# Compact transformer substation kiosk, 250 kVA

**Who needs it**
- Network companies that supply villages, works and building sites at the end of a 10 kV cable.
- They want one factory-built kiosk, set down complete on a prepared footing.

**What it does**
- Takes 10 kV, 50 Hz by cable from below and delivers 400 V, 250 kVA.
- Feeds two outgoing cables of 250 A each, with metering of the total supply.
- Fault level 10 kA on both sides; impulse level 75 kV on the 10 kV side.

**Use**
- One person works every switch by hand, with at most 250 N.
- The 10 kV fuses can be reached only when they are cut off from both sides and earthed.
- The transformer can be exchanged on site with the roof in place.

**Size and site**
- Closed for transport: at most 2.5 m wide, 2.6 m deep and 2.6 m high.
- At most 3000 kg with oil, lifted complete.
- Stands on two footings 100 mm wide, 1860 mm between centres.
- Outdoors, −40 to +40 °C, snow 1.5 kPa, protection IP23.
- Enclosure class 20 to IEC 62271-202: the transformer may run at most 20 K hotter than in the open at full load.

**Volume and cost**
- 200 a year.
- Factory cost aim: €16,000, transformer included.

**The maker**
- A steel enclosure builder with a small transformer shop.
- Flat sheet in stock is 1250 × 2500 mm.
- The boring machine takes work up to 2 m long.

# The design

## What the ratings ask for

- 10 kV side: 250,000 / (√3 × 10,000) = 14.4 A.
- 400 V side: 250,000 / (√3 × 400) = 361 A.
- A 75 kV impulse level asks for 120 mm of air to earth.
- Lifting: I let two of the four lifting points carry everything, so 3000 kg gives 14.7 kN each.

The small HV current makes clearances, not conductor sizes, set the HV cell. On the LV side the conductors matter.

## Three bays inside 2.6 m

LV board, transformer and HV cell stand in a row, 455, 870 and 925 mm deep. Together they make a body 2250 mm deep and 2100 mm wide, with every bay worked through its own outside doors.

| Choice | Taken | Alternative | Why it loses |
|---|---|---|---|
| Access | doors outside | inside aisle of 800 mm | 2250 + 800 = 3050 mm, over 2600 |
| Transformer | long side across the kiosk | turned by 90° | 1390 mm over its fins: 455 + 1390 + 925 = 2770 mm |
| HV switching | off-load disconnector with fuses | load-break switch | needs arc chambers and a fast spring drive; the LV incomer can drop the load first, which leaves only the transformer's small no-load current |
| Windings and bars | aluminium | copper | 3.3 times the mass for the same section, at a higher price per kilo |

The cost aim decides the last two rows.

## Getting the transformer out sideways

The tank slides on two rails 550 mm apart, through the side doorway. Over the fenders on its fins it is 696 mm wide, and the doorway is 770 mm between stops, which leaves 37 mm a side. Guides on the rails lead the feet in. Slotted bars take up ±5 mm at the connections.

Ratio: 900 / 36 turns = 25. Flux density: 231 V / (4.44 × 50 Hz × 36 × 0.0174 m²) = 1.66 T. The LV foil, 350 × 0.65 mm, carries 361 / 227 = 1.6 A/mm². Five taps give ±5%.

A 47 litre drum, set higher than the lid, takes the oil's swell. From −40 to +100 °C that is 350 l × 0.00075 × 140 = 37 litres, and about 42 lie above the pipe's mouth. Filled at 20 °C, the drum holds 23 litres, 18 of them above the mouth. A frost of −40 °C takes 16 of these, and +100 °C brings the drum to 44. With 343 litres in all, the oil would sink below the mouth at about −24 °C. The drum adds weight, which I accept.

## An order of switching that cannot be skipped

One key serves three locks:

1. Open the LV incomer and lock it; this frees the key.
2. The key frees the HV drives. Open the disconnector, then earth. Two crank discs with hollows in their rims block any other order.
3. Lock the drives and carry the key to the fuse room. Only then can the fuse door open.

While that door is open, a bolt sits in a step of the earthing disc, so the earth stays on and the key stays trapped. The cable feeds the disconnector's fixed jaws, so the open blades are earthed with the fuses. An insulating shelf, 6 mm thick, parts the fuse room from the jaws and cable ends that stay live below it.

The bolted hatch in the HV partition lies outside this chain. With its four nuts alone, a spanner would open the way to fuses and live cable ends. Two turned staples therefore stand through its cover, one at each side, so that it cannot be swung open about a single lock. Each has a seat 22 mm across, since a plate on edge would give its weld too little hold on the thin sheet. Two padlocks for them, not in the model yet, go with the kiosk; the feeding station keeps their keys until the LV incomer is locked open, the kiosk's earth is on, and the 10 kV cable is dead and earthed. Without the first two, a source on the 400 V side could feed the fuses back through the transformer.

The cable cover in the HV screen also comes off with a spanner, by six nuts, in front of cable ends that may be live. It needs staples and padlocks too, which the model lacks.

HV bars stand on porcelain posts 130 mm high, 10 mm over the clearance needed.

## Bearings that stay in line

Each HV shaft turns three cranks between bearings about 690 mm apart. Welding pulls bearing seats out of line, so they are bored afterwards. The whole housing does not fit the boring machine. I therefore put the HV gear on a frame of its own, 1773 mm high, which is bored, fitted out and lowered in.

## Lifting past the eaves

The eaves overhang the skids, so a sling on a short pin would rub. Four 60 mm trunnions slide out until they stand 155 mm from the skid, then push back in. They run in plates 20 mm thick, welded all round to both sides of the skid.

- Bending with the sling at the far end: 14.7 kN × 145 mm / 21,200 mm³ = 101 MPa.
- Shear in the outer plate, over the pin: 14.7 kN × 265 / 120 / (2 × 14.75 × 20 mm) = 55 MPa.
- Shear in the skid's outer wall, beside the plate: 32.5 kN / (2 × 100 × 4 mm) = 41 MPa.

A hanging load asks for a factor of four against breaking. Pins and plates are of S355, which breaks at 470 MPa, or about 270 in shear; that gives 4.6 and 4.9 with only two pins working. The skid's S235 breaks at about 208 MPa in shear, which gives 5. A 48 mm pin of S235 in the bare wall would see 210 MPa, and the wall 202: below yield, but only 1.7 against breaking at 360.

## Sheet, air and snow

Each partition is 2028 mm wide, more than a stock sheet. It is made as two, with the seam 135 mm left of centre; the larger blank is about 1242 mm wide and just fits 1250.

Two webs under the roof stand over the partitions and cut its longest span to 950 mm. A simple strip of the 2.28 mm sheet then sees 0.0015 × 950² / 8 / 0.866 = 195 MPa under snow.

Air enters the transformer bay by floor slots and low louvres, and leaves by high louvres and eave slots.

## Pieces and how they are made

| Family | Material | Process | What it asks of the shape |
|---|---|---|---|
| Walls, floors, partitions, doors, roof | S235 sheet, 1.5 to 3 mm | laser, brake, weld, paint | few gauges, flanges that lap |
| Bay door leaves | DC01 | as above, louvres pressed | soft steel for deep louvres |
| Skids, base, rails | S235 section | saw, drill, weld | square or mitred ends |
| Lifting pins and their plates | S355 bar | turn, or saw and bore; weld | a head that is welded on once the pin is through |
| Tank walls | DC01 | corrugated from strip | one fin depth for each wall |
| Bars and leads | aluminium 1350 | cut, bend | 6.35 mm for LV, 4.76 mm for HV |
| Switch blades | copper | cut, mill | 30 × 6 mm throughout |
| Windings | aluminium | wound on paper tubes | round coils |
| Core | grain-oriented steel | shear, stack | five strip widths |
| Insulators | porcelain | turn, fire, glaze | ground seats under seals |
| Arc chutes, 1800 a year | steatite | press, fire | draws in one direction, but for the screw hole |
| Bushing flags, 800 a year | brass CW617N | hot press, machine | 3° draft |
| Wall flanges, 600 a year | aluminium A356 | sand cast, drill, tap | thick enough for threads |

LV bars of 40 × 6.35 mm carry 361 / 254 = 1.4 A/mm². Every lap between aluminium bars gets conical washers.

Bought: fuses, arresters, key locks, padlocks for the hatch and the cable cover, hinges, door locks, meters, current transformers, breakers, LV insulators, door seals and standard fasteners. A 100 W heater warms the energy meter in a frost.

## Order of assembly

1. Weld and paint the housing.
2. Lower in the HV frame; fit drives, wall bushings and bars.
3. Fit the LV bus bars, switches and meters.
4. Build core and coils, hang them from the lid, tank and fill.
5. Slide the transformer in and connect it.
6. Wire, then fit roof, seals and doors, and test.

## Check against the brief

| Target | Verdict |
|---|---|
| 250 kVA, 10/0.4 kV, two 250 A feeders, metering | met by layout and ratings; losses, heating and the incomer's breaking of 361 A to be tested |
| 10 kA fault level | only for a short fault: the 70 mm² earth leads last 143² × 70² / 10,000² = 1.0 s, so the feeding station must clear within that; bar bracing to be tested |
| 75 kV impulse | to be tested |
| 250 N by hand | to be tested; I expect up to 200 N |
| Fuses reachable only when isolated and earthed | partly met: the key chain guards the fuse door, but the fuse tops are earthed only through the fuses themselves; a second row of earth blades must close on the fuse tops, with room and hand force to be worked out; the bolted hatch in the HV partition, which also gives reach to the live cable ends, has no interlock but two padlocks, and a rule holds back their keys until the LV incomer is locked open, the kiosk's earth is on, and the 10 kV cable too is dead and earthed |
| Transformer exchange under the roof | room met once its bars are off: at least 32 mm free each side with the feet against a guide; the hauling is still open |
| 2.5 × 2.6 × 2.6 m | met: 2.20 wide over the HV door handle, 2.35 deep over roof and padlock hasps, 2.36 high |
| 3000 kg, lifted complete | estimated 2280 kg; the pieces add up to about 2565; pins, plates and skid walls have their factor of four by calculation; the first one is still to be weighed and proof-lifted, which must also prove the seams between skids and base |
| Footings | met, skids 100 wide at 1860 |
| −40 to +40 °C | oil level met by calculation: of 350 litres filled at 20 °C, 18 stand above the pipe's mouth, and −40 °C takes 16; the rest to be tested |
| Snow | met by calculation: 195 MPa, or 218 with the sheet's own weight, against 235 for S235, and without counting on ridge bar and fascias |
| IP23 | to be tested |
| Class 20 | to be tested; I expect 19 K, a thin margin |
| €16,000 | not costed, which must be done before release; aluminium and the off-load disconnector serve it |

Weak spots, all still open:

- With the fuse door locked, the key can return to the incomer while the earth is still on. Only operating rules stop someone closing it then. The fuse room must have its own key, freed by locking the earth on, and the drives must hold the incomer's key until the earth is off. That takes a second lock on the drive plate, and its place between discs, plungers and handles must still be worked out.
- The transformer, at an estimated 1230 kg with its drum, is heavy to haul. Its feet have holes for a winch's shackles; the pull, and a track outside the doorway, must still be worked out.
- With an LV switch closed, its rod passes only 3.8 mm from the lever's pivot. That holds the switch shut, but forcing a welded blade could break the linkage. The lever could then show off over closed blades, so pins, rod and shaft must be sized to outlast a hard pull, and tested with a blade held fast; whether a thicker shaft fits through the 30 mm blades must still be checked.

The model that follows still lacks the fuse-top earthing, the second key with its lock, the stronger LV linkage, the hatch's padlocks, and the locking of the cable cover. I hold back its release for these five, and until the hauling is worked out and the kiosk is costed.

design.py (build123d, millimetres) builds the pieces and their assembly, and ends with product, the parts list, where each made piece names the folder of its shop programs. Its other words: bodies: what moves as one, the first standing still; joins: how the copies of a body hold; joints: a tree, each at 0 in the pose drawn; stops: copies that meet at the end of a range; loops: pins that close a linkage; followers: pushed along until they touch; order: each copy with the way it comes from, and how far; show: about six seconds of the product at work; bends: pressed aside as the other moves; carries: the load of its use; yearly: how many are made in a year; spec: the ratings, loads, sizes and flows of such a product; tools: tool points with their payload; harnesses: wires and cables with their ends, holds and runs, cut to length; fills: oil, gas, sand, potting or vacuum in a vessel, not drawn. Part 1 of 7:

FILE: design.py
"""Kiosk transformer substation, 250 kVA, 10/0.4 kV: LV board in front, transformer in the middle, HV cell behind."""
from collections import defaultdict, namedtuple
from contextlib import contextmanager
from math import acos, atan2, cos, degrees, dist, radians, sin, tan

from build123d import *


X, Y, Z = Vector(1, 0, 0), Vector(0, 1, 0), Vector(0, 0, 1)
UP = (Align.CENTER, Align.CENTER, Align.MIN)
CUT = Mode.SUBTRACT
BOTH = (-1, 1)


def polar(r, angle, centre=(0, 0)):
    """The point at r from centre; the angle counts from the second axis toward the first."""
    return centre[0] + r * sin(radians(angle)), centre[1] + r * cos(radians(angle))


def spaced(count, pitch):
    """Evenly spaced places, centred on zero."""
    return [pitch * (k - (count - 1) / 2) for k in range(count)]


# ---- Sheet gauges; the inside bend radius is one thickness unless named
THIN, SKIN, STOUT, PLATE, THICK, HEAVY = 1.52, 2.28, 3.04, 4.76, 6.35, 9.53
PLAY, PIN_FLOAT = 0.5, 0.3

# ---- Standard parts, by thread
NUTS = {5: (8, 4.7), 6: (10, 5.2), 8: (13, 6.8), 10: (16, 8.4), 12: (18, 10.8), 20: (30, 10)}  # across flats, height
HEX_HEADS = {6: 4, 8: 5.3, 10: 6.4, 12: 7.5}
FLANGE_NUTS = {6: (10, 6, 14.2, 1.1), 8: (13, 8, 17.9, 1.2), 12: (18, 12, 26, 1.8)}  # across flats, height, flange, its edge
FLANGE_HEADS = {6: (10, 6.6, 14.2, 1.1), 8: (13, 8.1, 18, 1.2), 10: (15, 9.2, 22.3, 1.5), 12: (16, 11.5, 26.6, 1.8)}
WASHERS = {6: (6.4, 18, 1.6), 8: (7.2, 18, 2), 10: (10.5, 23, 2.5), 12: (13, 29, 3), 20: (21, 40, 4)}  # bore, outside, thickness
CLIPS = {5: (11, 0.7), 6: (12, 0.7)}  # E-clips by groove: outside, thickness
CIRCLIP_GROOVE, CIRCLIP_SLOT, CIRCLIP_T, CIRCLIP_BACK, CIRCLIP_LUG, CIRCLIP_GAP = 19, 1.3, 1.2, 2.6, 4, 3.6  # DIN 471, 20 x 1.2
SPRING_PINS = {6: 1.2, 8: 1.5}  # wall
HOLE_M5, HOLE_M6, HOLE_M8, HOLE_M10, HOLE_M12 = 5.5, 6.6, 9, 11, 13.5  # clearance holes, ISO 273 medium

# ---- Housing
WIDTH, DEPTH = 2100, 2250
HALF = WIDTH / 2
SKID, SKID_WALL, SKID_X = 100, 4, 930
TRUNNION_D, TRUNNION_HEAD, TRUNNION_OUT, TRUNNION_Y = 60, 92, 75, 300
TRUNNION_PULL, TRUNNION_COLLAR_D, TRUNNION_COLLAR = 80, 72, 25
TRUNNION_PLATE, TRUNNION_PLATE_L, TRUNNION_PLATE_H = 20, 160, 90
BEAM_H, BEAM_W, BEAM_WALL = 80, 40, 4.5
INSET = 36  # the base stands back from the walls, so that the doors shut against it
BASE_W, BASE_D = WIDTH - 2 * INSET, DEPTH - 2 * INSET
BASE_TOP = SKID + BEAM_H
FLOOR_Z = BASE_TOP + SKIN
REBATE = INSET - STOUT
POST, MULLION, STOP = 85, 60, 20
HEAD_Z, EAVE_Z = 2075, 2195
RAIL_W, RAIL_H, RAIL_WALL = 60, EAVE_Z - HEAD_Z, 3.5
PAN_T = 30
LV_WALL, HV_WALL = 455, 1325  # the two partitions
SEAM_X, PARTITION_FLANGE, PARTITION_R = -135, 50, 4
FRONT_OPENING = WIDTH - 2 * POST
SIDE_OPENING = HV_WALL - LV_WALL - MULLION
LV_OPENING = LV_WALL - MULLION / 2 - POST
REAR_OPENING = (FRONT_OPENING - MULLION) / 2
TX_Y = (LV_WALL + HV_WALL) / 2
HV_DOOR_Y = DEPTH - POST - SIDE_OPENING / 2
EARTH_STRIP_X = 672
# A locked door flattens the hollow seals by 26 to 37%, with about 60 N a metre; at its foot and meeting edge it only overlaps
SEAL_W, SEAL_T, SEAL_WALL, SEAL_BREAK, JAMB_SEAL = 12, 9, 1.5, 55, 1900
BARRIER_Z, BARRIER_W, BARRIER_H = 1300, 25, 50
FLOOR_VENTS, FLOOR_VENT_PITCH, FLOOR_VENT_Y, FLOOR_VENT = 41, 30, 115, (200, 12)
HATCH_X, HATCH_Z, HATCH_W, HATCH_H, COVER_LAP = -680, 1665, 540, 650, 24
HATCH_STUDS = [(s * (HATCH_W - COVER_LAP) / 2, k * (HATCH_H - COVER_LAP) / 2) for s in BOTH for k in BOTH]
HATCH_STAPLES = [(s * (HATCH_W - COVER_LAP) / 2, s * 60) for s in BOTH]
STAPLE_D, STAPLE_OUT, STAPLE_EYE, STAPLE_HOLE = 16, 24, 11, 9  # the eye lies close to the cover, so that a padlock leaves it little play

# ---- Roof
OVERHANG, VERGE, SOFFIT = 25, 20, 70
RIDGE_Z, ROOF_SLOPE = 2355, 2.75
EAVE_X, DRIP_OUT, DRIP_DOWN = 1085, 14, 26
RIDGE_H, RIDGE_T = 50, 5
ROOF_D = DEPTH + 2 * OVERHANG
ROOF_STUDS, ROOF_STUD_LONG, ROOF_HOLE = spaced(3, 900), 20, 14  # along each side rail
EAVE_VENTS, EAVE_VENT_PITCH, EAVE_VENT_IN, EAVE_VENT = 16, 125, 19, (105, 10)

# ---- Doors
GAP = 4
DOOR_Z0, DOOR_Z1 = 145, HEAD_Z - GAP
DOOR_H, DOOR_Z = DOOR_Z1 - DOOR_Z0, (DOOR_Z0 + DOOR_Z1) / 2
DOOR_TUBE_W, DOOR_TUBE_T, DOOR_TUBE_WALL = 25, 25, 1.5
DOOR_T = SKIN + DOOR_TUBE_T
LEAF_W, BAY_LEAF_W, HV_DOOR_W = (FRONT_OPENING - 3 * GAP) / 2, (SIDE_OPENING - 3 * GAP) / 2, SIDE_OPENING - 2 * GAP
Hinge = namedtuple("Hinge", "name d long pin leaf")
GATE_HINGE, PANEL_HINGE = Hinge("Gate hinge", 16, 110, 9, 22), Hinge("Panel hinge", 12, 60, 7, 16)
LOCK_W, LOCK_H, LOCK_T, LOCK_EDGE = 116, 146, 25, 27
KEY_D, KEY_EDGE, KEY_DROP = 18, 86, 20
BOLT_RISE, BOLT_H, BOLT_T, BOLT_THROW = 45, 20, 8, 20
BOLT_CRANK, BOLT_TAIL, BOLT_Y, BOLT_RAMP = 52, 120, 14, (12, 4.5)
PULL_D, PULL_LONG, PULL_OUT, PULL_R, PULL_RISE = 12, 130, 46, 20, 90
SHOOT_D, SHOOT_EDGE, SHOOT_DEPTH, SHOOT_THROW = 10, 40, 41.5, 30
SHOOT_X, PACKING_W = GAP / 2 + SHOOT_EDGE, 24
KEEP_D, LATCH_PLAY, ASTRAGAL_T = SHOOT_D + 2, 0.15, 8
KEEP_DEPTH = SHOOT_DEPTH + (KEEP_D - SHOOT_D) / 2 - LATCH_PLAY  # the seals hold a shoot bolt against the outer side of its keep
KEEP_IN = KEEP_DEPTH + THICK - INSET
SIDE_KEEPS = [SHOOT_X + s * (TX_Y - DEPTH / 2) for s in BOTH]  # along a side member, which fits either side
HASP_Z, HASP, HASP_EYE = 1010, 50, 11
HASP_FOOT = 40
STAY_D, STAY_LONG, STAY_EDGE, STAY_RISE, STAY_R = 10, 190, 120, 52, 15
STAY_OPEN, STAY_KEEP_D = 95, STAY_D + 2
BOND_EDGE, BOND_Z, RIGHT_BOND_Z, BOND_SEAT, BOND_LUG = 85, 255, 390, 2, 1
FRAME_BOND_X, FRAME_BOND_Z = 920, 216
LEAF_BOND_LONG = {1: 345, -1: 300}  # by the side of the hinges
LEAF_BOND_WAY = {1: [(-65, 60, 195), (-50, 0, 195), (-38, -55, 260), (-30, -55, 370)],  # from the jamb: along the wall, inward, up
                 -1: [(-45, 70, 300), (-50, 10, 330), (-25, -45, 330), (40, -60, 305)]}
SIDE_BOND_DEEP, SIDE_BOND_Z, SIDE_BOND_LONG = 75, 680, 520
SIDE_BOND_WAY = [(15, 80, 600), (-25, 160, 470), (-45, 50, 320)]
PANEL_BOND_EDGE, PANEL_BOND_RISE, PANEL_BOND_DROP, PANEL_BOND_LONG = 36, 80, 220, 320  # from the door's middle
PANEL_BOND_WAY = [(19, 50, -10), (-21, 45, -130)]  # from the middle of the door's hinged edge
# Air comes in by 0.50 m2 and leaves by 0.32 m2, and the bay runs 19 K over the outside at full load: class 20 of IEC 62271-202
LOUVRE_L, LOUVRE_W, LOUVRE_H, LOUVRE_PITCH, LOUVRE_ROWS, LOUVRE_FIELDS = 320, 15, 9.5, 20, 34, (-428, 470)
LOUVRE_Z = [field + z for field in LOUVRE_FIELDS for z in spaced(LOUVRE_ROWS, LOUVRE_PITCH)]
MESH, MESH_WIRE, MESH_CELLS, MESH_DEEP = (12.7, 25.4), 1.2, (26, 27), 13

# ---- LV front
PANEL_Y, PANEL_T = 95, 30
PANEL_Z0, PANEL_Z1, HEADER_Z, STRIP_Z = 250, 1834, 1888, 2035
PANEL_Z = (PANEL_Z0 + PANEL_Z1) / 2
LEVER_POST, STILE, FEEDER_OPENING = 112, 40, 522
PANEL_W = FEEDER_OPENING + 2 * LEVER_POST
FEEDER_X = [-FRONT_OPENING / 2 + (k + 0.5) * PANEL_W for k in range(2)]
POST_X = [x + s * (FEEDER_OPENING + LEVER_POST) / 2 for x in FEEDER_X for s in BOTH]
DIVIDER_X = -FRONT_OPENING / 2 + 2 * PANEL_W
METERING_X = (DIVIDER_X + FRONT_OPENING / 2) / 2
METERING_OPENING = FRONT_OPENING / 2 - DIVIDER_X - 2 * STILE
INNER_H, INNER_T = PANEL_Z1 - PANEL_Z0 - 2 * GAP, 20
LATCH_EDGE = 28
DOOR_STOP, DOOR_STOP_LONG, DOOR_STOP_RISE = PANEL_T - INNER_T, 40, 60
SIGN_SIDE, SIGN_Z = 150, 1430
STRIP_W, STRIP_BOLTS, STRIP_BOLT_IN = 1970, (-930, -100, 730), 20
METER, METER_CUTOUT, METER_Z = 80, 76, 1966
METER_FIRST, METER_PITCH = -818, 150
METER_X = [METER_FIRST + METER_PITCH * k for k in range(4)]

# ---- LV levers
LEVER_Z, LEVER_OUT, LEVER_SWING = 1620, 20, 165
HUB_R, HUB_W, STEM, STEM_LONG, GRIP_LONG = 34, 20, 14, 72, 90
BRACKET_W, BRACKET_H, BRACKET_SCREW = 33, 120, 50
LEVER_SLOT = (-31, 37)
LEVER_THROW, LEVER_EYE, SLIT_W, SLIT_ANGLE = 25, 8.2, 5.5, 23

# ---- LV switches and bars
BAR_W, BAR_T, BAR_R = 40, THICK, 10
BAR_FLOAT = 5  # each way, in the slots of the bars that meet the transformer
LV_RAIL_X, LV_RAIL_Z, LV_RAIL_W, LV_RAIL_H = (-620, 526), (1485, 1675), 30, 20
STANDOFF_H, STANDOFF_STUD, POLE = 40, 10, 80
JAW_T, JAW_W, HINGE_JAW_W, JAW_H, JAW_AXIS, JAW_FOOT = 1.9, 30, 36, 71, 54, 12
TAB_W, TAB_OUT, TAB_DEEP = 5, 3.5, 4.5
JAW_TAB, HINGE_TAB = ((wide - JAW_T) / 2 + TAB_OUT for wide in (JAW_W, HINGE_JAW_W))  # from a jaw's screw to the hole for its tab
BLADE_W, BLADE_T = 30, 6
SPRING_T, SPRING_R, SPRING_BOW, SPRING_NIP = 0.76, 3.1, 8.5, 0.1
SPRING_LEG = BLADE_T / 2 + JAW_T + SPRING_T / 2 - SPRING_NIP
SWITCH_HALF, SWITCH_REACH, SWITCH_SCREW = 151, 160, 118
SWITCHES = list(zip(POST_X[1:], (1, -1, 1)))  # each lever's x, and the side of its switch on which it stands
SWITCH_X = [x - side * SWITCH_REACH for x, side in SWITCHES]
JAW_Z, NH_Z, NH_SPAN = 1730, 1485, 80 + JAW_W  # IEC 60269 size 2 base: jaws 80 apart inside
NH_TOP, NH_FOOT = NH_Z + NH_SPAN / 2, NH_Z - NH_SPAN / 2
SWITCH_Y = LV_WALL - LV_RAIL_W
BAR_Y = SWITCH_Y - PLATE - STANDOFF_H
SHAFT_Y, SHAFT_D, SHAFT_FLATS, SHAFT_TENON = BAR_Y - BAR_T - JAW_AXIS, 20, 16, 14
SHAFT_SHOULDER, SHAFT_STEP = SWITCH_REACH - 1.5 * PLATE - PLAY, POLE + BLADE_T / 2 + 2 * PLAY
LV_CRANK, LV_CRANK_ANGLE, LV_EYE = 45, 33, 6.2
LEVER_PIVOT, KNIFE_AXIS = (PANEL_Y - LEVER_OUT, LEVER_Z), (SHAFT_Y, LEVER_Z)  # points in the side view: y, z
LV_ROD = dist(polar(LEVER_THROW, 90, LEVER_PIVOT), polar(LV_CRANK, LV_CRANK_ANGLE, KNIFE_AXIS))
PADDLE_START, PADDLE_HOLE, PADDLE_W = 60, 107, 32  # along the lever rod
ROD_W, ROD_SCREWS, ROD_JOGGLE, ROD_FLOAT = 20, (143, 169), (198, 220), 5  # the rod's length is set this far each way
POST_STAY_H = 130
BUS_Z, BUS_POSTS = (1840, 1920, 2000), (-330, 160)
BUS_Y = LV_WALL - STANDOFF_H
CT_Z, TERMINAL_POST_Z, TERMINAL_Z = 1510, 1380, 1295
INCOMER_POSTS, FEEDER_POSTS = (JAW_Z, LEVER_Z, NH_FOOT), (JAW_Z, LEVER_Z, NH_TOP, NH_FOOT, TERMINAL_POST_Z)
LINK_X = [SWITCH_X[0] + (k - 2) * POLE for k in range(4)]  # neutral, then the three phases
LINK_RUN_Y, LINK_TAB = (670, 622, 574, 526), 42
WINDOW_X, WINDOW_W, WINDOW_H = sum(LINK_X) / 4 + LINK_TAB, 390, 90
CLEAT_SCREW = (WINDOW_W / 2 + 12, 35)
SPACER_T, SPACER_SCREWS = 12, [(25, -10), (25, 45)]  # from the partition, and over the links' middle
NEUTRAL_Z, NEUTRAL_POSTS = 450, (-400, 150)
VOLTAGE_TAP, TAP_FUSE_W, TAP_FUSE_ENTRY = SWITCH_X[2] + 45, 18, 10
CHUTE_W, CHUTE_ROOM, CHUTE_LONG, CHUTE_BACK, CHUTE_SCREW = 38, 27, 122, 6, 36
CHUTE_FOOT, CHUTE_TOP, SPLITTER_T, SPLITTER_PITCH, SPLITTERS = -16, 28, 4, 13, 4
GUARD_W, GUARD_H, GUARD_T, GUARD_Z, GUARD_SCREW = 502, 580, 3, 1538, 230
CLEAT_W, CLEAT_FOOT, CLEAT_LEG, CLEAT_HOLE, CLEAT_Y = 40, 25, 34, 22, 141

# ---- Key interlock: both HV drives and the fuse door take the key that the locked-off incomer frees
INTERLOCK_W, INTERLOCK_LONG, INTERLOCK_FOOT, INTERLOCK_SCREW = 30, 85, 6, 25
INTERLOCK_BOLT, INTERLOCK_REACH, INTERLOCK_THROW, INTERLOCK_GAP, INTERLOCK_HOLE = 12, 19, 10, 1.5, 13
BARREL_D, BARREL_AT, BARREL_OUT, BARREL_HOLE, KEY_SHANK, KEY_DEEP = 22, 68, 23, 30, 8, 25

# ---- Metering and wiring
METER_PLATE_W, METER_PLATE_H, METER_PLATE_OUT, METER_PLATE_Z = 390, 660, 150, 1410
METER_PLATE_Y, DUCT_PITCH, COLLAR_H = LV_WALL - METER_PLATE_OUT, 300, 2
DIN_Z, DIN_LONG, DIN_SCREW, DIN_H = [METER_PLATE_Z + s * DUCT_PITCH / 2 for s in (1, -1)], 300, 137.5, 7.5
DIN_PITCH, DIN_SLOT = 25, (15, 5.3)
Module = namedtuple("Module", "piece wide high deep shoulder poles")
ENERGY_METER, TEST_BLOCK = Module("Energy meter", 126, 100, 65, 44, 10), Module("Test block", 82, 66, 48, 36, 10)
SURGE_PROTECTOR, VOLTAGE_BREAKER = Module("Surge protector", 72, 90, 66, 44, 4), Module("Voltage breaker", 53.4, 85, 68, 44, 3)
LAMP_BREAKER, LAMP_SWITCH = Module("Lamp breaker", 17.8, 85, 68, 44, 1), Module("Lamp switch", 17.8, 85, 68, 44, 1)
NEUTRAL_TERMINAL, METER_HEATER = Module("Neutral terminal", 12.4, 48, 40, 36, 2), Module("Meter heater", 60, 110, 90, 86, 2)
END_STOP, MODULE_START = Module("End stop", 9, 45, 30, 20, 0), -125
FLUES, FLUE_PITCH, FLUE_W, FLUE_DEEP, FLUE_OUT = 6, 8, 4, 30, 63
DUCT, DUCT_WALL, DUCT_SLOT, DUCT_FINGERS = 40, 2, 8, 20
RISER_X, RISER_LONG, ROW_LONG = METERING_X - 170, 2 * DUCT_PITCH + DUCT, 330
ROW_X, ROW_Z = RISER_X + DUCT / 2 + DUCT_WALL + ROW_LONG / 2, [METER_PLATE_Z + k * DUCT_PITCH for k in (1, 0, -1)]
RISER_SCREWS, ROW_SCREWS, ROW_FORKS = (-220, 220), (-140, 140), [METERING_X + x for x in (-65, -20, 37, 90)]
TRUNK_X, TRUNK_Z, TRUNK_LONG, TRUNK_SCREWS = -190, PANEL_Z1 + SKIN + CLEAT_HOLE, 1360, (-560, -30, 560)
WIRE_HOLE = 25
WIRE_HOLES = [(CLEAT_Y + DUCT / 2, TRUNK_Z), (BUS_Y - BAR_T - TAP_FUSE_ENTRY, BUS_Z[1]), (BAR_Y - 4, NEUTRAL_Z)]  # in the divider: y, z
LAMP_X, LAMP_LONG, LAMP_STUD, LAMP_ENTRY, LAMP_FORK = 100, 180, 104, 28, 240
LOOM_X, LOOM_Y, LOOM_Z, TIE_BAR_D, TIE_BAR_R = -720, 270, (1780, CT_Z + 15), 6, 20
TIE_BAR = [(0, 200 - LV_WALL, LOOM_Z[0] + 8), (0, -TIE_BAR_D / 2, LOOM_Z[0] + 8), (0, -TIE_BAR_D / 2, LOOM_Z[1] - 8),
           (0, LOOM_Y - LV_WALL, LOOM_Z[1] - 8), (150, LOOM_Y - LV_WALL, LOOM_Z[1] - 8)]
TIE_MOUNT_Z, CT_EARTH = (620, 900), (LOOM_X - 70, 1590)
CT_FRONT, CT_TERMINAL, METER_DEEP, METER_STUD = 52.5, 10, 45, 20

# ---- Transformer
GAUGE, RAIL_HOLE, FOOT_SLOT = 550, 14, (30, 17)
TX_RAIL_LONG, GUIDE_W, GUIDE_PLAY, GUIDE_LEAD = 2000, 30, 5, (100, 12)
TX_Z = FLOOR_Z + BEAM_W
FOOT_W, FOOT_H, FOOT_LONG, HAUL_HOLE, HAUL_AT = 100, 46, 600, 14, (245, 28)
TANK_L, TANK_W, TANK_H, TANK_FLOOR = 1060, 420, 920, THICK
TANK_Z = TX_Z + FOOT_H + TANK_FLOOR
FIN_T, FIN_GAP, FIN_PITCH, FIN_RIM = 1.21, 6, 40, 55
SIDE_FINS, END_FINS = (26, 135), (10, 165)  # count and depth
FENDER_W, FENDER_LEAD = 30, (45, 25)
BAND_H, BAND_T, FLOOR_OUT = 50, 8, 15
RIM, RIM_WALL, RIM_BOLT, LID_GASKET, SQUEEZE = 50, 5, 30, 5, 1  # gaskets are cut thicker than they sit
RIM_L, RIM_W = TANK_L + 2 * FIN_T, TANK_W + 2 * FIN_T
GASKET_OUT, GASKET_STOP_OUT, GASKET_STOP_R = 41, 46, 12  # out from the tank wall: the gasket's edge, the middle of its stop
RIM_SIDE_BOLTS, RIM_END_BOLTS = spaced(10, 115), spaced(4, 125)
LID_BOLTS = ([[(x, s * (RIM_W / 2 + RIM_BOLT)) for x in RIM_SIDE_BOLTS] for s in BOTH]
             + [[(s * (RIM_L / 2 + RIM_BOLT), y) for y in RIM_END_BOLTS] for s in BOTH])
LID_Z = TANK_Z + TANK_H + LID_GASKET
LID_TOP = LID_Z + THICK
PACKETS = [(150, 56), (135, 86), (115, 110), (85, 134), (55, 150)]  # strip width and stack: 174 cm2 net, 1.66 T
LIMB_PITCH, CORE_LAP, COIL_H, BLOCK_H = 335, 10, 400, 30
YOKE_W, CORE_STACK = PACKETS[0][0], PACKETS[-1][1]
YOKE_PITCH = COIL_H + 2 * BLOCK_H + YOKE_W
COIL_D = (162, 168, 228, 246, 322)  # former, LV winding, barrier, HV winding
LV_TURNS, LV_FOIL, LV_VOLTS, LV_AMPS = 36, (350, 0.65), 231, 361
HV_TURNS, HV_WIRE, HV_AMPS = 945, 3.15, 14.4  # on the highest tap; the middle tap takes 900 turns
END_RING_H, END_RING_GAP = 25, 24
HV_COIL_H = COIL_H - 2 * END_RING_H
TAP_MARGIN, TAP_PITCH = 20, 75  # down the outer layer: 22.5 turns from tap to tap
CLAMP_H, CLAMP_W, CLAMP_LONG, CLAMP_PAD = 160, 60, 930, 2
CLAMP_Y = CORE_STACK / 2 + CLAMP_PAD
STUD_X, TIE_X, HANGER_X, TIE_Y = 440, LIMB_PITCH / 2, 340, 114
CORE_FOOT, CORE_FLOAT, WEDGE_W, WEDGE_T = 16, 4, 16, 5.6  # the core hangs from the lid, with its feet clear of the floor
LOCATOR_D, LOCATOR_H, LOCATOR_CONE, LOCATOR_HOLE = 20, 16, 6, 22
BLOCK_L, BLOCK_W, BLOCK_GAP, BLOCK_WEB = 2 * LIMB_PITCH + 200, CLAMP_W, 96, 6
PHASE_BARRIER_W, PHASE_BARRIER_T = 150, 3
STICKS, STICK_W, OIL_DUCT, DUCT_PAPER = 8, 10, 6, 0.5
CORE_Z = TANK_Z + CORE_FLOAT + CORE_FOOT
WINDOW_Z = CORE_Z + CLAMP_H
WINDOW_TOP = WINDOW_Z + COIL_H + 2 * BLOCK_H
CLAMP_TOP, HV_COIL_Z = WINDOW_TOP + CLAMP_H, WINDOW_Z + BLOCK_H + END_RING_H
CORE_EARTH_X, CORE_EARTH = 120, (20, 50)
LV_BUSHINGS = [(150 * (k - 1.5), -110) for k in range(4)]
HV_BUSHINGS = [(270 * (k - 1), 100) for k in range(3)]
LV_HOLE, LV_SPIGOT, LV_SEAT = 45, 43, 70  # EN 50386, 1 kV 630 A
HV_HOLE, HV_SPIGOT, HV_SEAT, HV_STUD_CIRCLE = 74, 70, 106, 123  # EN 50180, 250 A
BUSHING_GASKET, LV_PORCELAIN, HV_PORCELAIN, HV_TAIL, HV_COLLAR, CAP_T = 4, 60, 230, 64, 16, 8
FLAG_RISE, FLAG_OUT, FLAG_T, FLAG_H, FLAG_D, FLAG_BOSS = 150, 45, 12, 40, 34, 35
CAP_D, SEAL_SEAT, SEAL_RISE = 48, 5.8, 1.7  # a 45 degree seat for O-rings of 4 cord, and the height of their middle
Stem = namedtuple("Stem", "d long top_thread foot_thread")
LV_STEM, HV_STEM = Stem(20, 240, 95, 48), Stem(12, 370, 36, 30)
UNDER_RING, STEM_WASHER, CONTACT_NUT = 25, 2, (46, 10)
LEAD_W, LEAD_X, LEAD_EYE = 40, 24, 21
WRAP_T, WRAP_IN, WRAP_UP = 1.5, 60, 36
FOIL_BAR_W, FOIL_BAR_EDGE, FOIL_BAR_ANGLE, TERMINAL_H = 30, 2, 14, 16
FOIL_BARS = [(COIL_D[1] / 2, -90 - FOIL_BAR_ANGLE), (COIL_D[2] / 2 - BAR_T - 1, FOIL_BAR_ANGLE - 90)]  # start and finish: radius, turn about z
STAR_Y, LEAD_Y, LEAD_Z = -152, -178, WINDOW_TOP - BLOCK_H + TERMINAL_H
EYE_Z = LID_Z - BUSHING_GASKET - UNDER_RING - STEM_WASHER - CONTACT_NUT[1] - BAR_T
LINK_Z = LID_TOP + FLAG_RISE
HV_TERMINAL_Z = LID_TOP + BUSHING_GASKET + HV_PORCELAIN + CAP_T + NUTS[12][1]
SOCKETS, SOCKET_D, SOCKET_H = [(-440, 150), (440, 150)], 42, 25  # thermometer pocket, relief valve
CONSERVATOR, CONSERVATOR_D, CONSERVATOR_LONG, CONSERVATOR_FOOT = (750, 340), 380, 424, (470, 575)  # its axis over the lid: x, z; 47 l
CONSERVATOR_SOCKET, SOCKET_SUNK = 110, 6
PIPE_AT, PIPE_D, PIPE_WALL, PIPE_R, PIPE_ANGLE, PIPE_IN = (500, 85), 26.9, 2.6, 60, 45, 8
PIPE_KNEE = CONSERVATOR[1] - (CONSERVATOR[0] - PIPE_AT[0]) / tan(radians(PIPE_ANGLE))
PIPE_SLANT = dist(CONSERVATOR, (PIPE_AT[0], PIPE_KNEE)) - CONSERVATOR_D / 2 + PIPE_IN
DRAIN_RISE, DRAIN_HOLE = BAND_H / 2, 20
LUG_EYE, LUG_RISE, LUG_R, LID_BEAM = 36, 38, 40, (30, 400, 40)
EARTH_BOSS_H, EARTH_STUD, TANK_EARTH_Y, FLOOR_EARTH_X = 12, 20, 135, 670
TANK_LEAD_LONG, TANK_LEAD_WAY = 175, [(-70, 0, 10), (-104, 0, 40)]
TAP_AT, TAP_STEP, TAP_R, TAP_POST_R, TAP_DROP, TAP_GLAND, TAP_LEAD_IN = (440, -60), 20, 48, 75, 45, 30, 3
TAP_BOARD, CONTACT_HEAD, CONTACT_THREAD, CONTACT_LONG, STAR_JOGGLE = 6, 4, 13, 19, 4
TAP_STAR = CONTACT_HEAD + STAR_JOGGLE + THIN  # the top of the contact star over its board
TAP_SEALS = [TAP_DROP - TAP_STAR + THICK + z for z in (10, 20)]  # along the shaft
TAP_LEAD, TAP_LANE, TAP_LEAD_RISE = (115, 172), 15, 30
LEAD_ARM_X, LEAD_ARM_T, LEAD_CLEAT_T, LEAD_HOLE = [k * LIMB_PITCH + TAP_LEAD[0] for k in (-1, 0, 1)], 16, 14, 12.5
LEAD_CLEAT_SCREW = TIE_Y - 17
TAP_STUDS = [polar(TAP_R, 120 * n + TAP_STEP * k) for n in range(3) for k in range(-2, 3)]
TAP_POSTS = [polar(TAP_POST_R, angle) for angle in (60, 180, 300)]
TAP_INDEX_R, TAP_STOPS = 30, [polar(33, s * 104.5) for s in BOTH]

# ---- HV cell
HV_X, HV_Y, HV_POLE = 250, 1775, 200  # the face of the frame, its middle, the pitch of the poles
POLE_Y = [HV_Y + (k - 1) * HV_POLE for k in range(3)]
FRAME_HALF, UPRIGHT_W, UPRIGHT_FLANGE, UPRIGHT_TOP, UPRIGHT_STAY = 350, 150, 30, 1955, 1780
FRAME_BOLTS = [(HV_X - UPRIGHT_W / 2 + dx, HV_Y + s * (FRAME_HALF + 30)) for dx in (-35, 35) for s in BOTH]
STRUT_H, STRUT_W, STRUT_WALL = 50, 32, 4.4
FRAME_EARTH_Z, FRAME_LEAD_LONG, FRAME_LEAD_WAY = 260, 270, [(-10, -100, 20), (-90, -150, 60)]
INSULATOR_H, INSERT_D, INSERT_H = 130, 20, 22
CEMENT = 2  # the gap round metal that is cemented to porcelain; the cement in it is left out
HV_BAR_W, HV_BAR_T, HV_BAR_R = 30, PLATE, 7
HV_BAR_X = HV_X + INSULATOR_H
# The cable feeds the disconnector's fixed jaws; its blades hang from the fuse side, and are earthed with it
LUG_Z, ARRESTER_Z, HV_JAW_Z, HV_HINGE_Z, EARTH_Z, CROSS_Z = 780, 865, 960, 1220, 1390, 2100
SHELF_Z, SHELF_T, SHELF_AIR = 1300, 6, 20
SHELF_LEDGE, SHELF_LEDGE_X, SHELF_SCREW_IN, SHELF_SCREW_X = 25, (520, 820), 14, (550, 790)
FUSE_BODY, FUSE_CAP, FUSE_CAP_D, FUSE_OUT, FUSE_FLOAT = 292, 33, 45, 45, 2  # IEC 60282 fuse link
CLIP_Z = [1600 + k * (FUSE_BODY + FUSE_CAP) for k in range(2)]
WALL_BUSHING_X, WALL_BUSHING_HALF, WALL_CIRCLE = [x - 40 for x, _ in HV_BUSHINGS], 160, 138
WALL_BODY_D, WALL_COLLAR_D, WALL_DISC_D = 92, 104, 44
WALL_HOLE, WALL_BOLTS = 110, [polar(WALL_CIRCLE / 2, angle) for angle in (0, 120, 240)]
WALL_FLANGE_D, WALL_FLANGE_BORE, WALL_FLANGE_T, WALL_FLANGE_H, CEMENT_FUNNEL = 160, WALL_BODY_D + 2 * CEMENT, 12, 28, 3
WALL_FLANGE_HUB = [(56, WALL_FLANGE_T, 3), (55, WALL_FLANGE_H, 2), (WALL_FLANGE_BORE / 2 + CEMENT_FUNNEL, WALL_FLANGE_H)]
WALL_LAP_Y, CROSS_RUN, CROSS_POST_X = HV_WALL + 200, 40, -220
HV_SHAFT_D, SHAFT_PLAY, BOSS_D, BOSS_LONG = 20, 0.1, 36, 29
BUSH_D, BUSH_LONG, BUSH_FLANGE_D, BUSH_FLANGE = 26, 25, 32, 3
HV_CRANK, CRANK_LONG, CRANK_PIN, CRANK_HUB, CRANK_SPIGOT, BLADE_BOLTS = 65, 32, 20, 32, 26, 28
CRANK_Y = HV_Y - FRAME_HALF - STOUT - BUSH_FLANGE - PLAY - CRANK_LONG
LINK_GRIP, LV_CRANK_GRIP = 2 * THICK + PLAY + PIN_FLOAT, 2 * PLATE + PLAY + PIN_FLOAT
BLADE_GRIP = BLADE_T + 2 * (JAW_T + SPRING_T) + PIN_FLOAT
SHAFT_COLLAR = HV_Y + FRAME_HALF + STOUT + BUSH_FLANGE + PLAY + 3 - CRANK_Y
HV_SHAFT_LONG = 760
MAIN_SHAFT, EARTH_SHAFT = (190, HV_HINGE_Z - 55), (168, EARTH_Z)  # points in the side view: x, z
BLADE_AXIS = (HV_BAR_X + HV_BAR_T + JAW_AXIS, HV_HINGE_Z)
BLADE_LINK, HV_LINK, MAIN_ROD, MAIN_THROW, HV_EYE = 100, 295, 805, 47.5, 8.2
BEVEL_W, BEVEL_ANGLE = 8, 15
SHORTING_W, SHORTING_LUG, BLADE_EARTH_Z = 25, HV_POLE + 70, EARTH_Z + 130
BLADE_LEAD_LONG, BLADE_LEAD_WAY = 400, [(-130, -10, 0), (-175, -35, -55), (-130, -60, -110)]
SCREEN_X, SCREEN_FLANGE = 835, 40
FUSE_DOOR_Y, FUSE_DOOR_Z, FUSE_DOOR_W, FUSE_DOOR_H, FUSE_DOOR_LAP = 1772, 1675, 716, 710, 10
COVER_Y, COVER_Z, COVER_W, COVER_H = HV_Y, 750, 570, 1080
COVER_STUDS = [(s * (COVER_W - COVER_LAP) / 2, k * (COVER_H - COVER_LAP) / 2) for s in BOTH for k in (-1, 0, 1)]
PANE_W, PANE_H, PANE_T, PANE_LAP, PANE_RISE = 500, 220, 4, 20, 330
PANE_BOLTS = [(s * (PANE_W - PANE_LAP) / 2, k * (PANE_H - PANE_LAP) / 2) for s in BOTH for k in BOTH]

# ---- Cable entries: the two feeders, then the 10 kV cable, each with the turn of its clamp about z
CABLE_HOLE, CABLE_D = 90, 44
CABLE_ENTRIES = [*(((x, SHAFT_Y), 0) for x in SWITCH_X[1:]), ((HV_BAR_X + 20, HV_Y), 90)]
SADDLE_Z, SADDLE_W, SADDLE_BOLT, SCREEN_EARTH = 45, 30, 54, (HV_BAR_X, HV_Y - 180)  # 538 from saddle to lug, for tails of 450 and the breakout

# ---- HV hand drives; angles count from upright toward the doorway
EARTH_DRIVE, HANDLE_LONG, HANDLE_D, KNOB_D = (925, 952), 275, 18, 32
HANDLE_UP, EARTH_SWING = 15, 95
MAIN_DRIVE, MAIN_SWING = (925, 832), 150
EARTH_CRANK_ANGLE, MAIN_CRANK_ANGLE, MAIN_LEAD = 78, 95, 20
SECTOR_R, LIMIT_R, LIMIT_ANGLE = 70, 28, 120
MAIN_INDEX, EARTH_INDEX, INDEX_HOLE = (55, 175), (42, 300), 6.3  # radius and angle of each sprung pin
PADLOCK_D, PADLOCK_R, PADLOCK_ANGLE = 10, 58, 125
PLUNGER_THREAD, PLUNGER_TRAVEL = 20, 6
DRIVE_Y = CRANK_Y + THICK + PLAY + PLUNGER_THREAD
DRIVE_BOLTS, DRIVE_BOLT_Y = (MAIN_DRIVE[1] - 68, EARTH_DRIVE[1] + 68), 28
ROD_SLOT_Z = (MAIN_DRIVE[1] + 60, EARTH_DRIVE[1] + 114)
DRIVE_DROP, DRIVE_MARGIN, DRIVE_FLANGE = EARTH_DRIVE[1] - MAIN_DRIVE[1], 85, 43
HANDLE_HUB, HANDLE_OFFSET = 36, 80  # the main handle swings this far beside the earthing handle
HANDLE_Y = CRANK_Y + THICK + 2 * PLAY + BUSH_FLANGE + BOSS_LONG + HANDLE_HUB / 2

# ---- Each door: the middle of its outer face when shut, the turn of its wall about z, the side of its hinges
# seen from outside, how far it stands open and can open, its hinges, and whether it has shoot bolts in place of a lock
Door = namedtuple("Door", "name middle yaw width hand opened widest hinge spread bolted", defaults=[GATE_HINGE, 672, False])
LEFT_LEAF = Door("left leaf", (-(LEAF_W + GAP) / 2, 0, DOOR_Z), 0, LEAF_W, -1, 161, 190)
RIGHT_LEAF = Door("right leaf", ((LEAF_W + GAP) / 2, 0, DOOR_Z), 0, LEAF_W, 1, 97, 190, bolted=True)
HV_DOOR = Door("HV door", (HALF, HV_DOOR_Y, DOOR_Z), 90, HV_DOOR_W, 1, 66, 190)
BAY_LEAVES = [[Door(f"{name} bay {kind} leaf", (s * HALF, TX_Y + s * hand * (BAY_LEAF_W + GAP) / 2, DOOR_Z), s * 90, BAY_LEAF_W, hand,
                    opened, 180, bolted=hand > 0) for kind, hand, opened in (("first", -1, ajar), ("second", 1, 0))]
              for name, s, ajar in (("right", 1, 5), ("left", -1, 0))]
INNER_DOORS = [Door(name, (x, PANEL_Y, PANEL_Z), 0, opening - 2 * GAP, 1, 42, widest, PANEL_HINGE, 504)
               for name, x, opening, widest in (("incomer door", FEEDER_X[0], FEEDER_OPENING, 130),
                                                ("feeder door", FEEDER_X[1], FEEDER_OPENING, 130),
                                                ("metering door", METERING_X, METERING_OPENING, 90))]
FUSE_DOOR = Door("fuse door", (SCREEN_X + SKIN + PLAY + INNER_T, FUSE_DOOR_Y, FUSE_DOOR_Z), 90, FUSE_DOOR_W, 1, 0, 95,
                 PANEL_HINGE, 250)

# ---- The bolt between fuse door and earthing disc
CATCH_W, CATCH_H, CATCH_LONG, CATCH_PIN, CATCH_PIN_LONG = 30, 16, 40, 8, 60
CATCH_AT, CATCH_Y = (FUSE_DOOR.middle[0] + CATCH_W - CATCH_H / 2, 1350), CRANK_Y + THICK + 6
DOOR_BOLT_X, DOOR_BOLT_HEAD, DOOR_BOLT_TOE = (SCREEN_X + 25, SCREEN_X + 71), (60, 50), (27, 55)  # head and toe: wide, high
DOOR_BOLT_FOOT, DOOR_BOLT_DROP, DOOR_BOLT_RAMP = EARTH_DRIVE[1] + 65, 22, 40
DOOR_BOLT_SLACK, DOOR_BOLT_AIR = 5, 3  # each way: for the place of the door's pin, and round the toe in the disc's step
BOLT_GUIDE_Z, GUIDE_EDGE, GUIDE_FLOAT = (1090, 1290), SCREEN_X + 88, 3
ROOM_LOCK = (SCREEN_X + 51, sum(BOLT_GUIDE_Z) / 2)
GUIDE_SCREWS = tuple(ROOM_LOCK[1] + s * 70 for s in BOTH)
DOOR_BOLT_PIN = (sum(DOOR_BOLT_X) / 2, BOLT_GUIDE_Z[1] - PLATE - DOOR_BOLT_SLACK - 3)


# ======================================================================== Features and sections

def at(point, z=Z, x=None):
    """The place at point whose own z, and x if given, lie along these ways."""
    return Location(Plane(point, x_dir=x or (Y if abs(z.X) > 0.9 else X), z_dir=z))


def front(y=0):
    """The sketch plane (x, z) at y."""
    return Plane.XZ.offset(-y)


def side(x=0):
    """The sketch plane (y, z) at x."""
    return Plane.YZ.offset(x)


def level(z=0):
    """The sketch plane (x, y) at z."""
    return Plane.XY.offset(z)


def bearing(a, b):
    """The angle of the line from a to b, counted as in polar."""
    return degrees(atan2(b[0] - a[0], b[1] - a[1]))


def crank_angle(axis, crank, pin, rod, way):
    """The angle of the upward (way 1) or hanging (-1) crank on axis that a rod of this length joins to pin."""
    span = dist(axis, pin)
    spread = degrees(acos((crank ** 2 + span ** 2 - rod ** 2) / (2 * crank * span)))
    return max(bearing(axis, pin) - spread, bearing(axis, pin) + spread, key=lambda angle: way * cos(radians(angle))) % 360


def block(x0, x1, y0, y1, z0, z1, mode=Mode.ADD):
    with Locations(((x0 + x1) / 2, (y0 + y1) / 2, (z0 + z1) / 2)):
        Box(abs(x1 - x0), abs(y1 - y0), abs(z1 - z0), mode=mode)


def bosses(points, way, d, long, mode=Mode.ADD):
    with Locations(*[at(p, way) for p in points]):
        Cylinder(d / 2, long, align=UP, mode=mode)


def holes(points, way, d, deep):
    bosses(points, way, d, deep, CUT)


def slots(points, way, along, long, wide, deep):
    with BuildPart() as punch:
        with BuildSketch():
            SlotOverall(long, wide)
        extrude(amount=deep)
    with Locations(*[at(p, way, along) for p in points]):
        add(punch.part, mode=CUT)


def outline(plane, points):
    """A polygon; a third number rounds that corner."""
    with BuildSketch(plane) as shape:
        Polygon(*[p[:2] for p in points], align=None)
        for p in points:
            if len(p) > 2:
                fillet(shape.vertices().sort_by_distance((*p[:2], 0))[0], p[2])
    return shape.sketch


def rectangle(plane, u0, u1, v0, v1, r=0):
    return outline(plane, [(u, v, r) if r else (u, v) for u, v in ((u0, v0), (u1, v0), (u1, v1), (u0, v1))])


def hexagon(plane, flats):
    with BuildSketch(plane) as shape:
        RegularPolygon(flats / 2, 6, major_radius=False)
    return shape.sketch


def folded(plane, points, t, r=None):
    """The section of a sheet that is bent along this middle line; a third number is that bend's own inside radius."""
    line = [Vector(*p[:2]) for p in points]
    ways = [(b - a).normalized() for a, b in zip(line, line[1:])]
    faces = {1: [], -1: []}
    for k, point in enumerate(line):
        before, after = ways[max(k - 1, 0)], ways[min(k, len(ways) - 1)]
        mitre = Z.cross(before + after) / (1 + before.dot(after))
        turn = before.cross(after).Z
        inside = points[k][2] if len(points[k]) > 2 else r or t
        for s, face in faces.items():
            corner = point + mitre * (s * t / 2)
            face.append((corner.X, corner.Y, inside + t * (s * turn < 0)) if abs(turn) > 1e-9 else (corner.X, corner.Y))
    return outline(plane, faces[-1] + faces[1][::-1])


def mirrored(points):
    """A line that is symmetric about the second axis, from its right half, given from the middle outward."""
    return [(-p[0], *p[1:]) for p in points[::-1]] + points


def turned(points):
    """Revolves a profile of radii and heights about z."""
    revolve(outline(Plane.XZ, points), Axis.Z)


def sheds(core, rim, heights, thick):
    """Rounded ribs for the profile of an insulator."""
    return [p for z in heights for p in ((core, z - thick / 2, 3), (rim, z - thick / 2, thick / 3),
                                         (rim, z + thick / 4, thick / 3), (core, z + thick * 0.75, 3))]


def other_hand(shape, about=Plane.YZ):
    with BuildPart() as part:
        add(shape)
        mirror(about=about, mode=Mode.REPLACE)
    return part.part


def ring(outer, bore, long):
    with BuildPart() as part:
        Cylinder(outer / 2, long, align=UP)
        holes([(0, 0, 0)], Z, bore, long)
    return part.part


def channel(high, wide, wall, long):
    """Rolled channel along x: its back lies on y = 0, centred in z, and its flanges point to +y."""
    with BuildPart() as part:
        block(-long / 2, long / 2, 0, wide, -high / 2, high / 2)
        block(-long / 2, long / 2, wall, wide, wall - high / 2, high / 2 - wall, CUT)
    return part.part


def mitres(long, wide):
    """Cuts both ends of a member along x at 45 degrees: it is long at y = 0, and shorter toward +y."""
    ends = [(-long / 2, 0), (long / 2, 0), (long / 2 - wide, wide), (wide - long / 2, wide)]
    extrude(outline(level(), ends), long, both=True, mode=Mode.INTERSECT)


def mitred_tube(wide, high, wall, long):
    """Box section along x for a frame: it stands on z = 0, and its long side lies on y = 0."""
    with BuildPart() as part:
        extrude(rectangle(side(), 0, wide, 0, high, 2 * wall), long / 2, both=True)
        extrude(rectangle(side(), wall, wide - wall, wall, high - wall, wall), long / 2, both=True, mode=CUT)
        mitres(long, wide)
    return part.part


def trough(wide, deep, t):
    """The middle line of a folded channel whose face lies on the first axis."""
    return mirrored([((wide - t) / 2, t / 2), ((wide - t) / 2, deep)])


def swapped(points):
    return [(p[1], p[0], *p[2:]) for p in points]


def tray(wide, high, deep, t):
    """An upright pan: its face lies on y = 0, centred, and four flanges point to +y."""
    with BuildPart() as part:
        extrude(folded(level(), trough(wide, deep, t), t), high / 2 - 2 * t, both=True)
        extrude(folded(side(), swapped(trough(high, deep, t)), t), wide / 2 - 2 * t, both=True)
    return part.part


def flat_bar(wide, t, y0, y1, drilled):
    """A straight bar on z = 0 along y, with holes given as (y, diameter)."""
    with BuildPart() as part:
        extrude(rectangle(level(), -wide / 2, wide / 2, y0, y1, 3), t)
        for y, d in drilled:
            holes([(0, y, 0)], Z, d, t)
    return part.part


def link(long, wide, t, eyes):
    """A flat link on z = 0 along x, with round ends about its two eyes."""
    with BuildPart() as part:
        with BuildSketch():
            with Locations((long / 2, 0)):
                SlotCenterToCenter(long, wide)
        extrude(amount=t)
        for x, d in zip((0, long), eyes):
            holes([(x, 0, 0)], Z, d, t)
    return part.part


def headed_pin(d, grip, groove, slot=0.75):
    """A pin whose head bears on z = 0, with a groove for a clip beyond its grip."""
    r, end = d / 2 - 0.03, -grip - slot
    with BuildPart() as part:
        turned([(0, 3), (d / 2 + 2.5, 3), (d / 2 + 2.5, 0), (r, 0), (r, -grip), (groove / 2, -grip), (groove / 2, end),
                (r, end), (r, end - 2), (r - 0.5, end - 2.5), (0, end - 2.5)])
    return part.part


def pillar(d, long, thread, deep):
    """A round spacer, tapped at its top."""
    with BuildPart() as part:
        Cylinder(d / 2, long, align=UP)
        holes([(0, 0, long)], -Z, thread, deep)
    return part.part


# ======================================================================== Base and housing

def make_skid():
    half, inner = BASE_D / 2 - STOUT, SKID / 2 - SKID_WALL
    with BuildPart() as part:
        extrude(rectangle(front(), -SKID / 2, SKID / 2, -SKID / 2, SKID / 2, 2 * SKID_WALL), half, both=True)
        extrude(rectangle(front(), -inner, inner, -inner, inner, SKID_WALL), half, both=True, mode=CUT)
        holes([(-SKID / 2, s * (DEPTH / 2 - TRUNNION_Y), 0) for s in BOTH], X, TRUNNION_D + PLAY, SKID)
    return part.part


def make_skid_cap():
    with BuildPart() as part:
        with BuildSketch():
            RectangleRounded(SKID - 2, SKID - 2, 2 * SKID_WALL - 1)
            Circle(2, mode=CUT)  # vent
        extrude(amount=STOUT)
    return part.part


def make_trunnion():
    """A lifting pin that slides through both walls of the skid. Drawn out as far as its collar, it holds the sling clear of wall and eave."""
    r, collar, face = TRUNNION_D / 2, TRUNNION_COLLAR_D / 2, -TRUNNION_PLATE - TRUNNION_PULL
    tail = face - TRUNNION_COLLAR
    with BuildPart() as part:
        turned([(0, tail), (collar, tail), (collar, face), (r, face), (r, SKID + TRUNNION_OUT), (0, SKID + TRUNNION_OUT)])
    return part.part


def make_trunnion_plate():
    """It is welded to a side of the skid, and takes the pull of the lifting pin."""
    u, v = TRUNNION_PLATE_L / 2, TRUNNION_PLATE_H / 2
    with BuildPart() as part:
        extrude(rectangle(level(), -u, u, -v, v, 5), TRUNNION_PLATE)
        holes([(0, 0, 0)], Z, TRUNNION_D + PLAY, TRUNNION_PLATE)
    return part.part


def make_trunnion_head():
    with BuildPart() as part:
        Cylinder(TRUNNION_HEAD / 2, HEAVY, align=UP)
    return part.part


def base_member(long):
    with BuildPart() as part:
        add(channel(BEAM_H, BEAM_W, BEAM_WALL, long))
        mitres(long, BEAM_W)
    return part.part


def stay_keep(door):
    """The place along its wall where the free leg of a door's stay drops into the base, and holds the door open."""
    axis = hinge_line(door)
    pivot = Vector(door.hand * (door.width / 2 - STAY_EDGE), SKIN + DOOR_TUBE_T / 2)
    pivot = axis + (pivot - axis).rotate(Axis.Z, door.hand * STAY_OPEN)
    reach = (STAY_LONG ** 2 - (INSET + KEEP_IN - pivot.Y) ** 2) ** 0.5
    return round(Vector(door.middle).dot(X.rotate(Axis.Z, door.yaw)) + pivot.X - door.hand * reach)


def make_sill():
    with BuildPart() as part:
        add(base_member(BASE_W))
        holes([(SHOOT_X, KEEP_IN, BEAM_H / 2)], -Z, KEEP_D, BEAM_WALL)
        holes([(stay_keep(LEFT_LEAF), KEEP_IN, BEAM_H / 2)], -Z, STAY_KEEP_D, BEAM_WALL)
    return part.part


def make_side_beam():
    with BuildPart() as part:
        add(base_member(BASE_D))
        holes([(x, KEEP_IN, BEAM_H / 2) for x in SIDE_KEEPS], -Z, KEEP_D, BEAM_WALL)
        holes([(stay_keep(HV_DOOR) - DEPTH / 2, KEEP_IN, BEAM_H / 2)], -Z, STAY_KEEP_D, BEAM_WALL)
    return part.part


def make_cross_beam():
    return channel(BEAM_H, BEAM_W, BEAM_WALL, BASE_W - 2 * BEAM_W)


def make_earth_strip():
    """The site's earth conductor is welded to it."""
    with BuildPart() as part:
        block(-20, 20, -4, 0, 0, BEAM_H)
    return part.part


def make_lv_floor():
    with BuildPart() as part:
        block(-BASE_W / 2, BASE_W / 2, 0, LV_WALL - INSET, 0, SKIN)
        holes([(SHOOT_X, KEEP_IN, 0)], Z, KEEP_D, SKIN)
        holes([(x, y - INSET, 0) for (x, y), _ in CABLE_ENTRIES[:2]], Z, CABLE_HOLE, SKIN)  # feeder cables
        holes([(stay_keep(LEFT_LEAF), KEEP_IN, 0)], Z, STAY_KEEP_D, SKIN)
    return part.part

def make_bay_floor():
    half = (HV_WALL - LV_WALL) / 2
    with BuildPart() as part:
        block(-BASE_W / 2, BASE_W / 2, -half, half, 0, SKIN)
        vents = [(x, s * FLOOR_VENT_Y, 0) for x in spaced(FLOOR_VENTS, FLOOR_VENT_PITCH) for s in BOTH]
        slots(vents, Z, Y, *FLOOR_VENT, SKIN)  # air in, spilt oil out
        holes([(s * (BASE_W / 2 - KEEP_IN), s * SHOOT_X, 0) for s in BOTH], Z, KEEP_D, SKIN)
    return part.part


def make_hv_floor():
    with BuildPart() as part:
        block(-BASE_W / 2, BASE_W / 2, 0, DEPTH - INSET - HV_WALL, 0, SKIN)
        holes([(x, y - HV_WALL, 0) for (x, y), _ in CABLE_ENTRIES[2:]], Z, CABLE_HOLE, SKIN)  # incoming cable
        holes([(BASE_W / 2 - KEEP_IN, stay_keep(HV_DOOR) - HV_WALL, 0)], Z, STAY_KEEP_D, SKIN)
        holes([(x, y - HV_WALL, 0) for x, y in FRAME_BOLTS], Z, HOLE_M10, SKIN)
    return part.part


def make_cable_grommet():
    with BuildPart() as part:
        turned([(0, SKIN + 3), (51, SKIN + 3), (51, SKIN), (45, SKIN), (45, 0), (47, 0), (45, -3), (41, -3), (41, SKIN), (0, SKIN)])
    return part.part


def make_cable_bracket():
    """It stands on two feet astride a grommet."""
    t, half, arch, foot = THICK / 2, CABLE_HOLE / 2 + 40, CABLE_HOLE / 2 + 10, 45
    with BuildPart() as part:
        extrude(folded(side(), [(foot, t), (t, t), (t, SADDLE_Z + 20)], THICK, 8), half, both=True)
        extrude(outline(front(), mirrored([(arch, SADDLE_Z - 20, 8), (arch, 0)])), foot, dir=Y, mode=CUT)
        holes([(s * SADDLE_BOLT, 0, SADDLE_Z) for s in BOTH], Y, 6, THICK)
    return part.part


def make_cable_saddle():
    """It takes the weight and pull of a cable 45 to 52 across off the terminals."""
    t, crown = SKIN / 2, 14
    foot = crown + CABLE_D * tan(radians(30))
    with BuildPart() as part:
        extrude(folded(front(), mirrored([(crown, CABLE_D + t), (foot, t), (SADDLE_BOLT + 12, t)]), SKIN), SADDLE_W / 2, both=True)
        holes([(s * SADDLE_BOLT, 0, 0) for s in BOTH], Z, 7, SKIN)
    return part.part


def make_transformer_rail():
    with BuildPart() as part:
        add(channel(BEAM_H, BEAM_W, BEAM_WALL, TX_RAIL_LONG))
        holes([(s * GAUGE / 2, 0, 0) for s in BOTH], Y, RAIL_HOLE, BEAM_WALL)
    return part.part


def make_rail_guide():
    """It lies along a rail's outer edge, leads the transformer's feet in from +x, and stops them over their bolt holes."""
    mouth, stop, (long, flare) = TX_RAIL_LONG / 2, -(GAUGE + FOOT_W) / 2 - PLAY, GUIDE_LEAD
    with BuildPart() as part:
        extrude(outline(level(), [(stop, 0), (mouth - long, 0), (mouth, flare), (mouth, GUIDE_W), (stop - GUIDE_W, GUIDE_W, 5),
                                  (stop - GUIDE_W, -2 * GUIDE_W, 5), (stop, -2 * GUIDE_W)]), HEAVY, dir=Z)
    return part.part


def make_corner_post():
    """Two faces, two door reveals and two stop flanges in one folded strip."""
    t = STOUT / 2
    half = [(POST + STOP, INSET - t), (POST - t, INSET - t), (POST - t, t)]
    with BuildPart() as part:
        extrude(folded(level(), half + [(t, t)] + swapped(half)[::-1], STOUT), HEAD_Z - SKID)
    return part.part
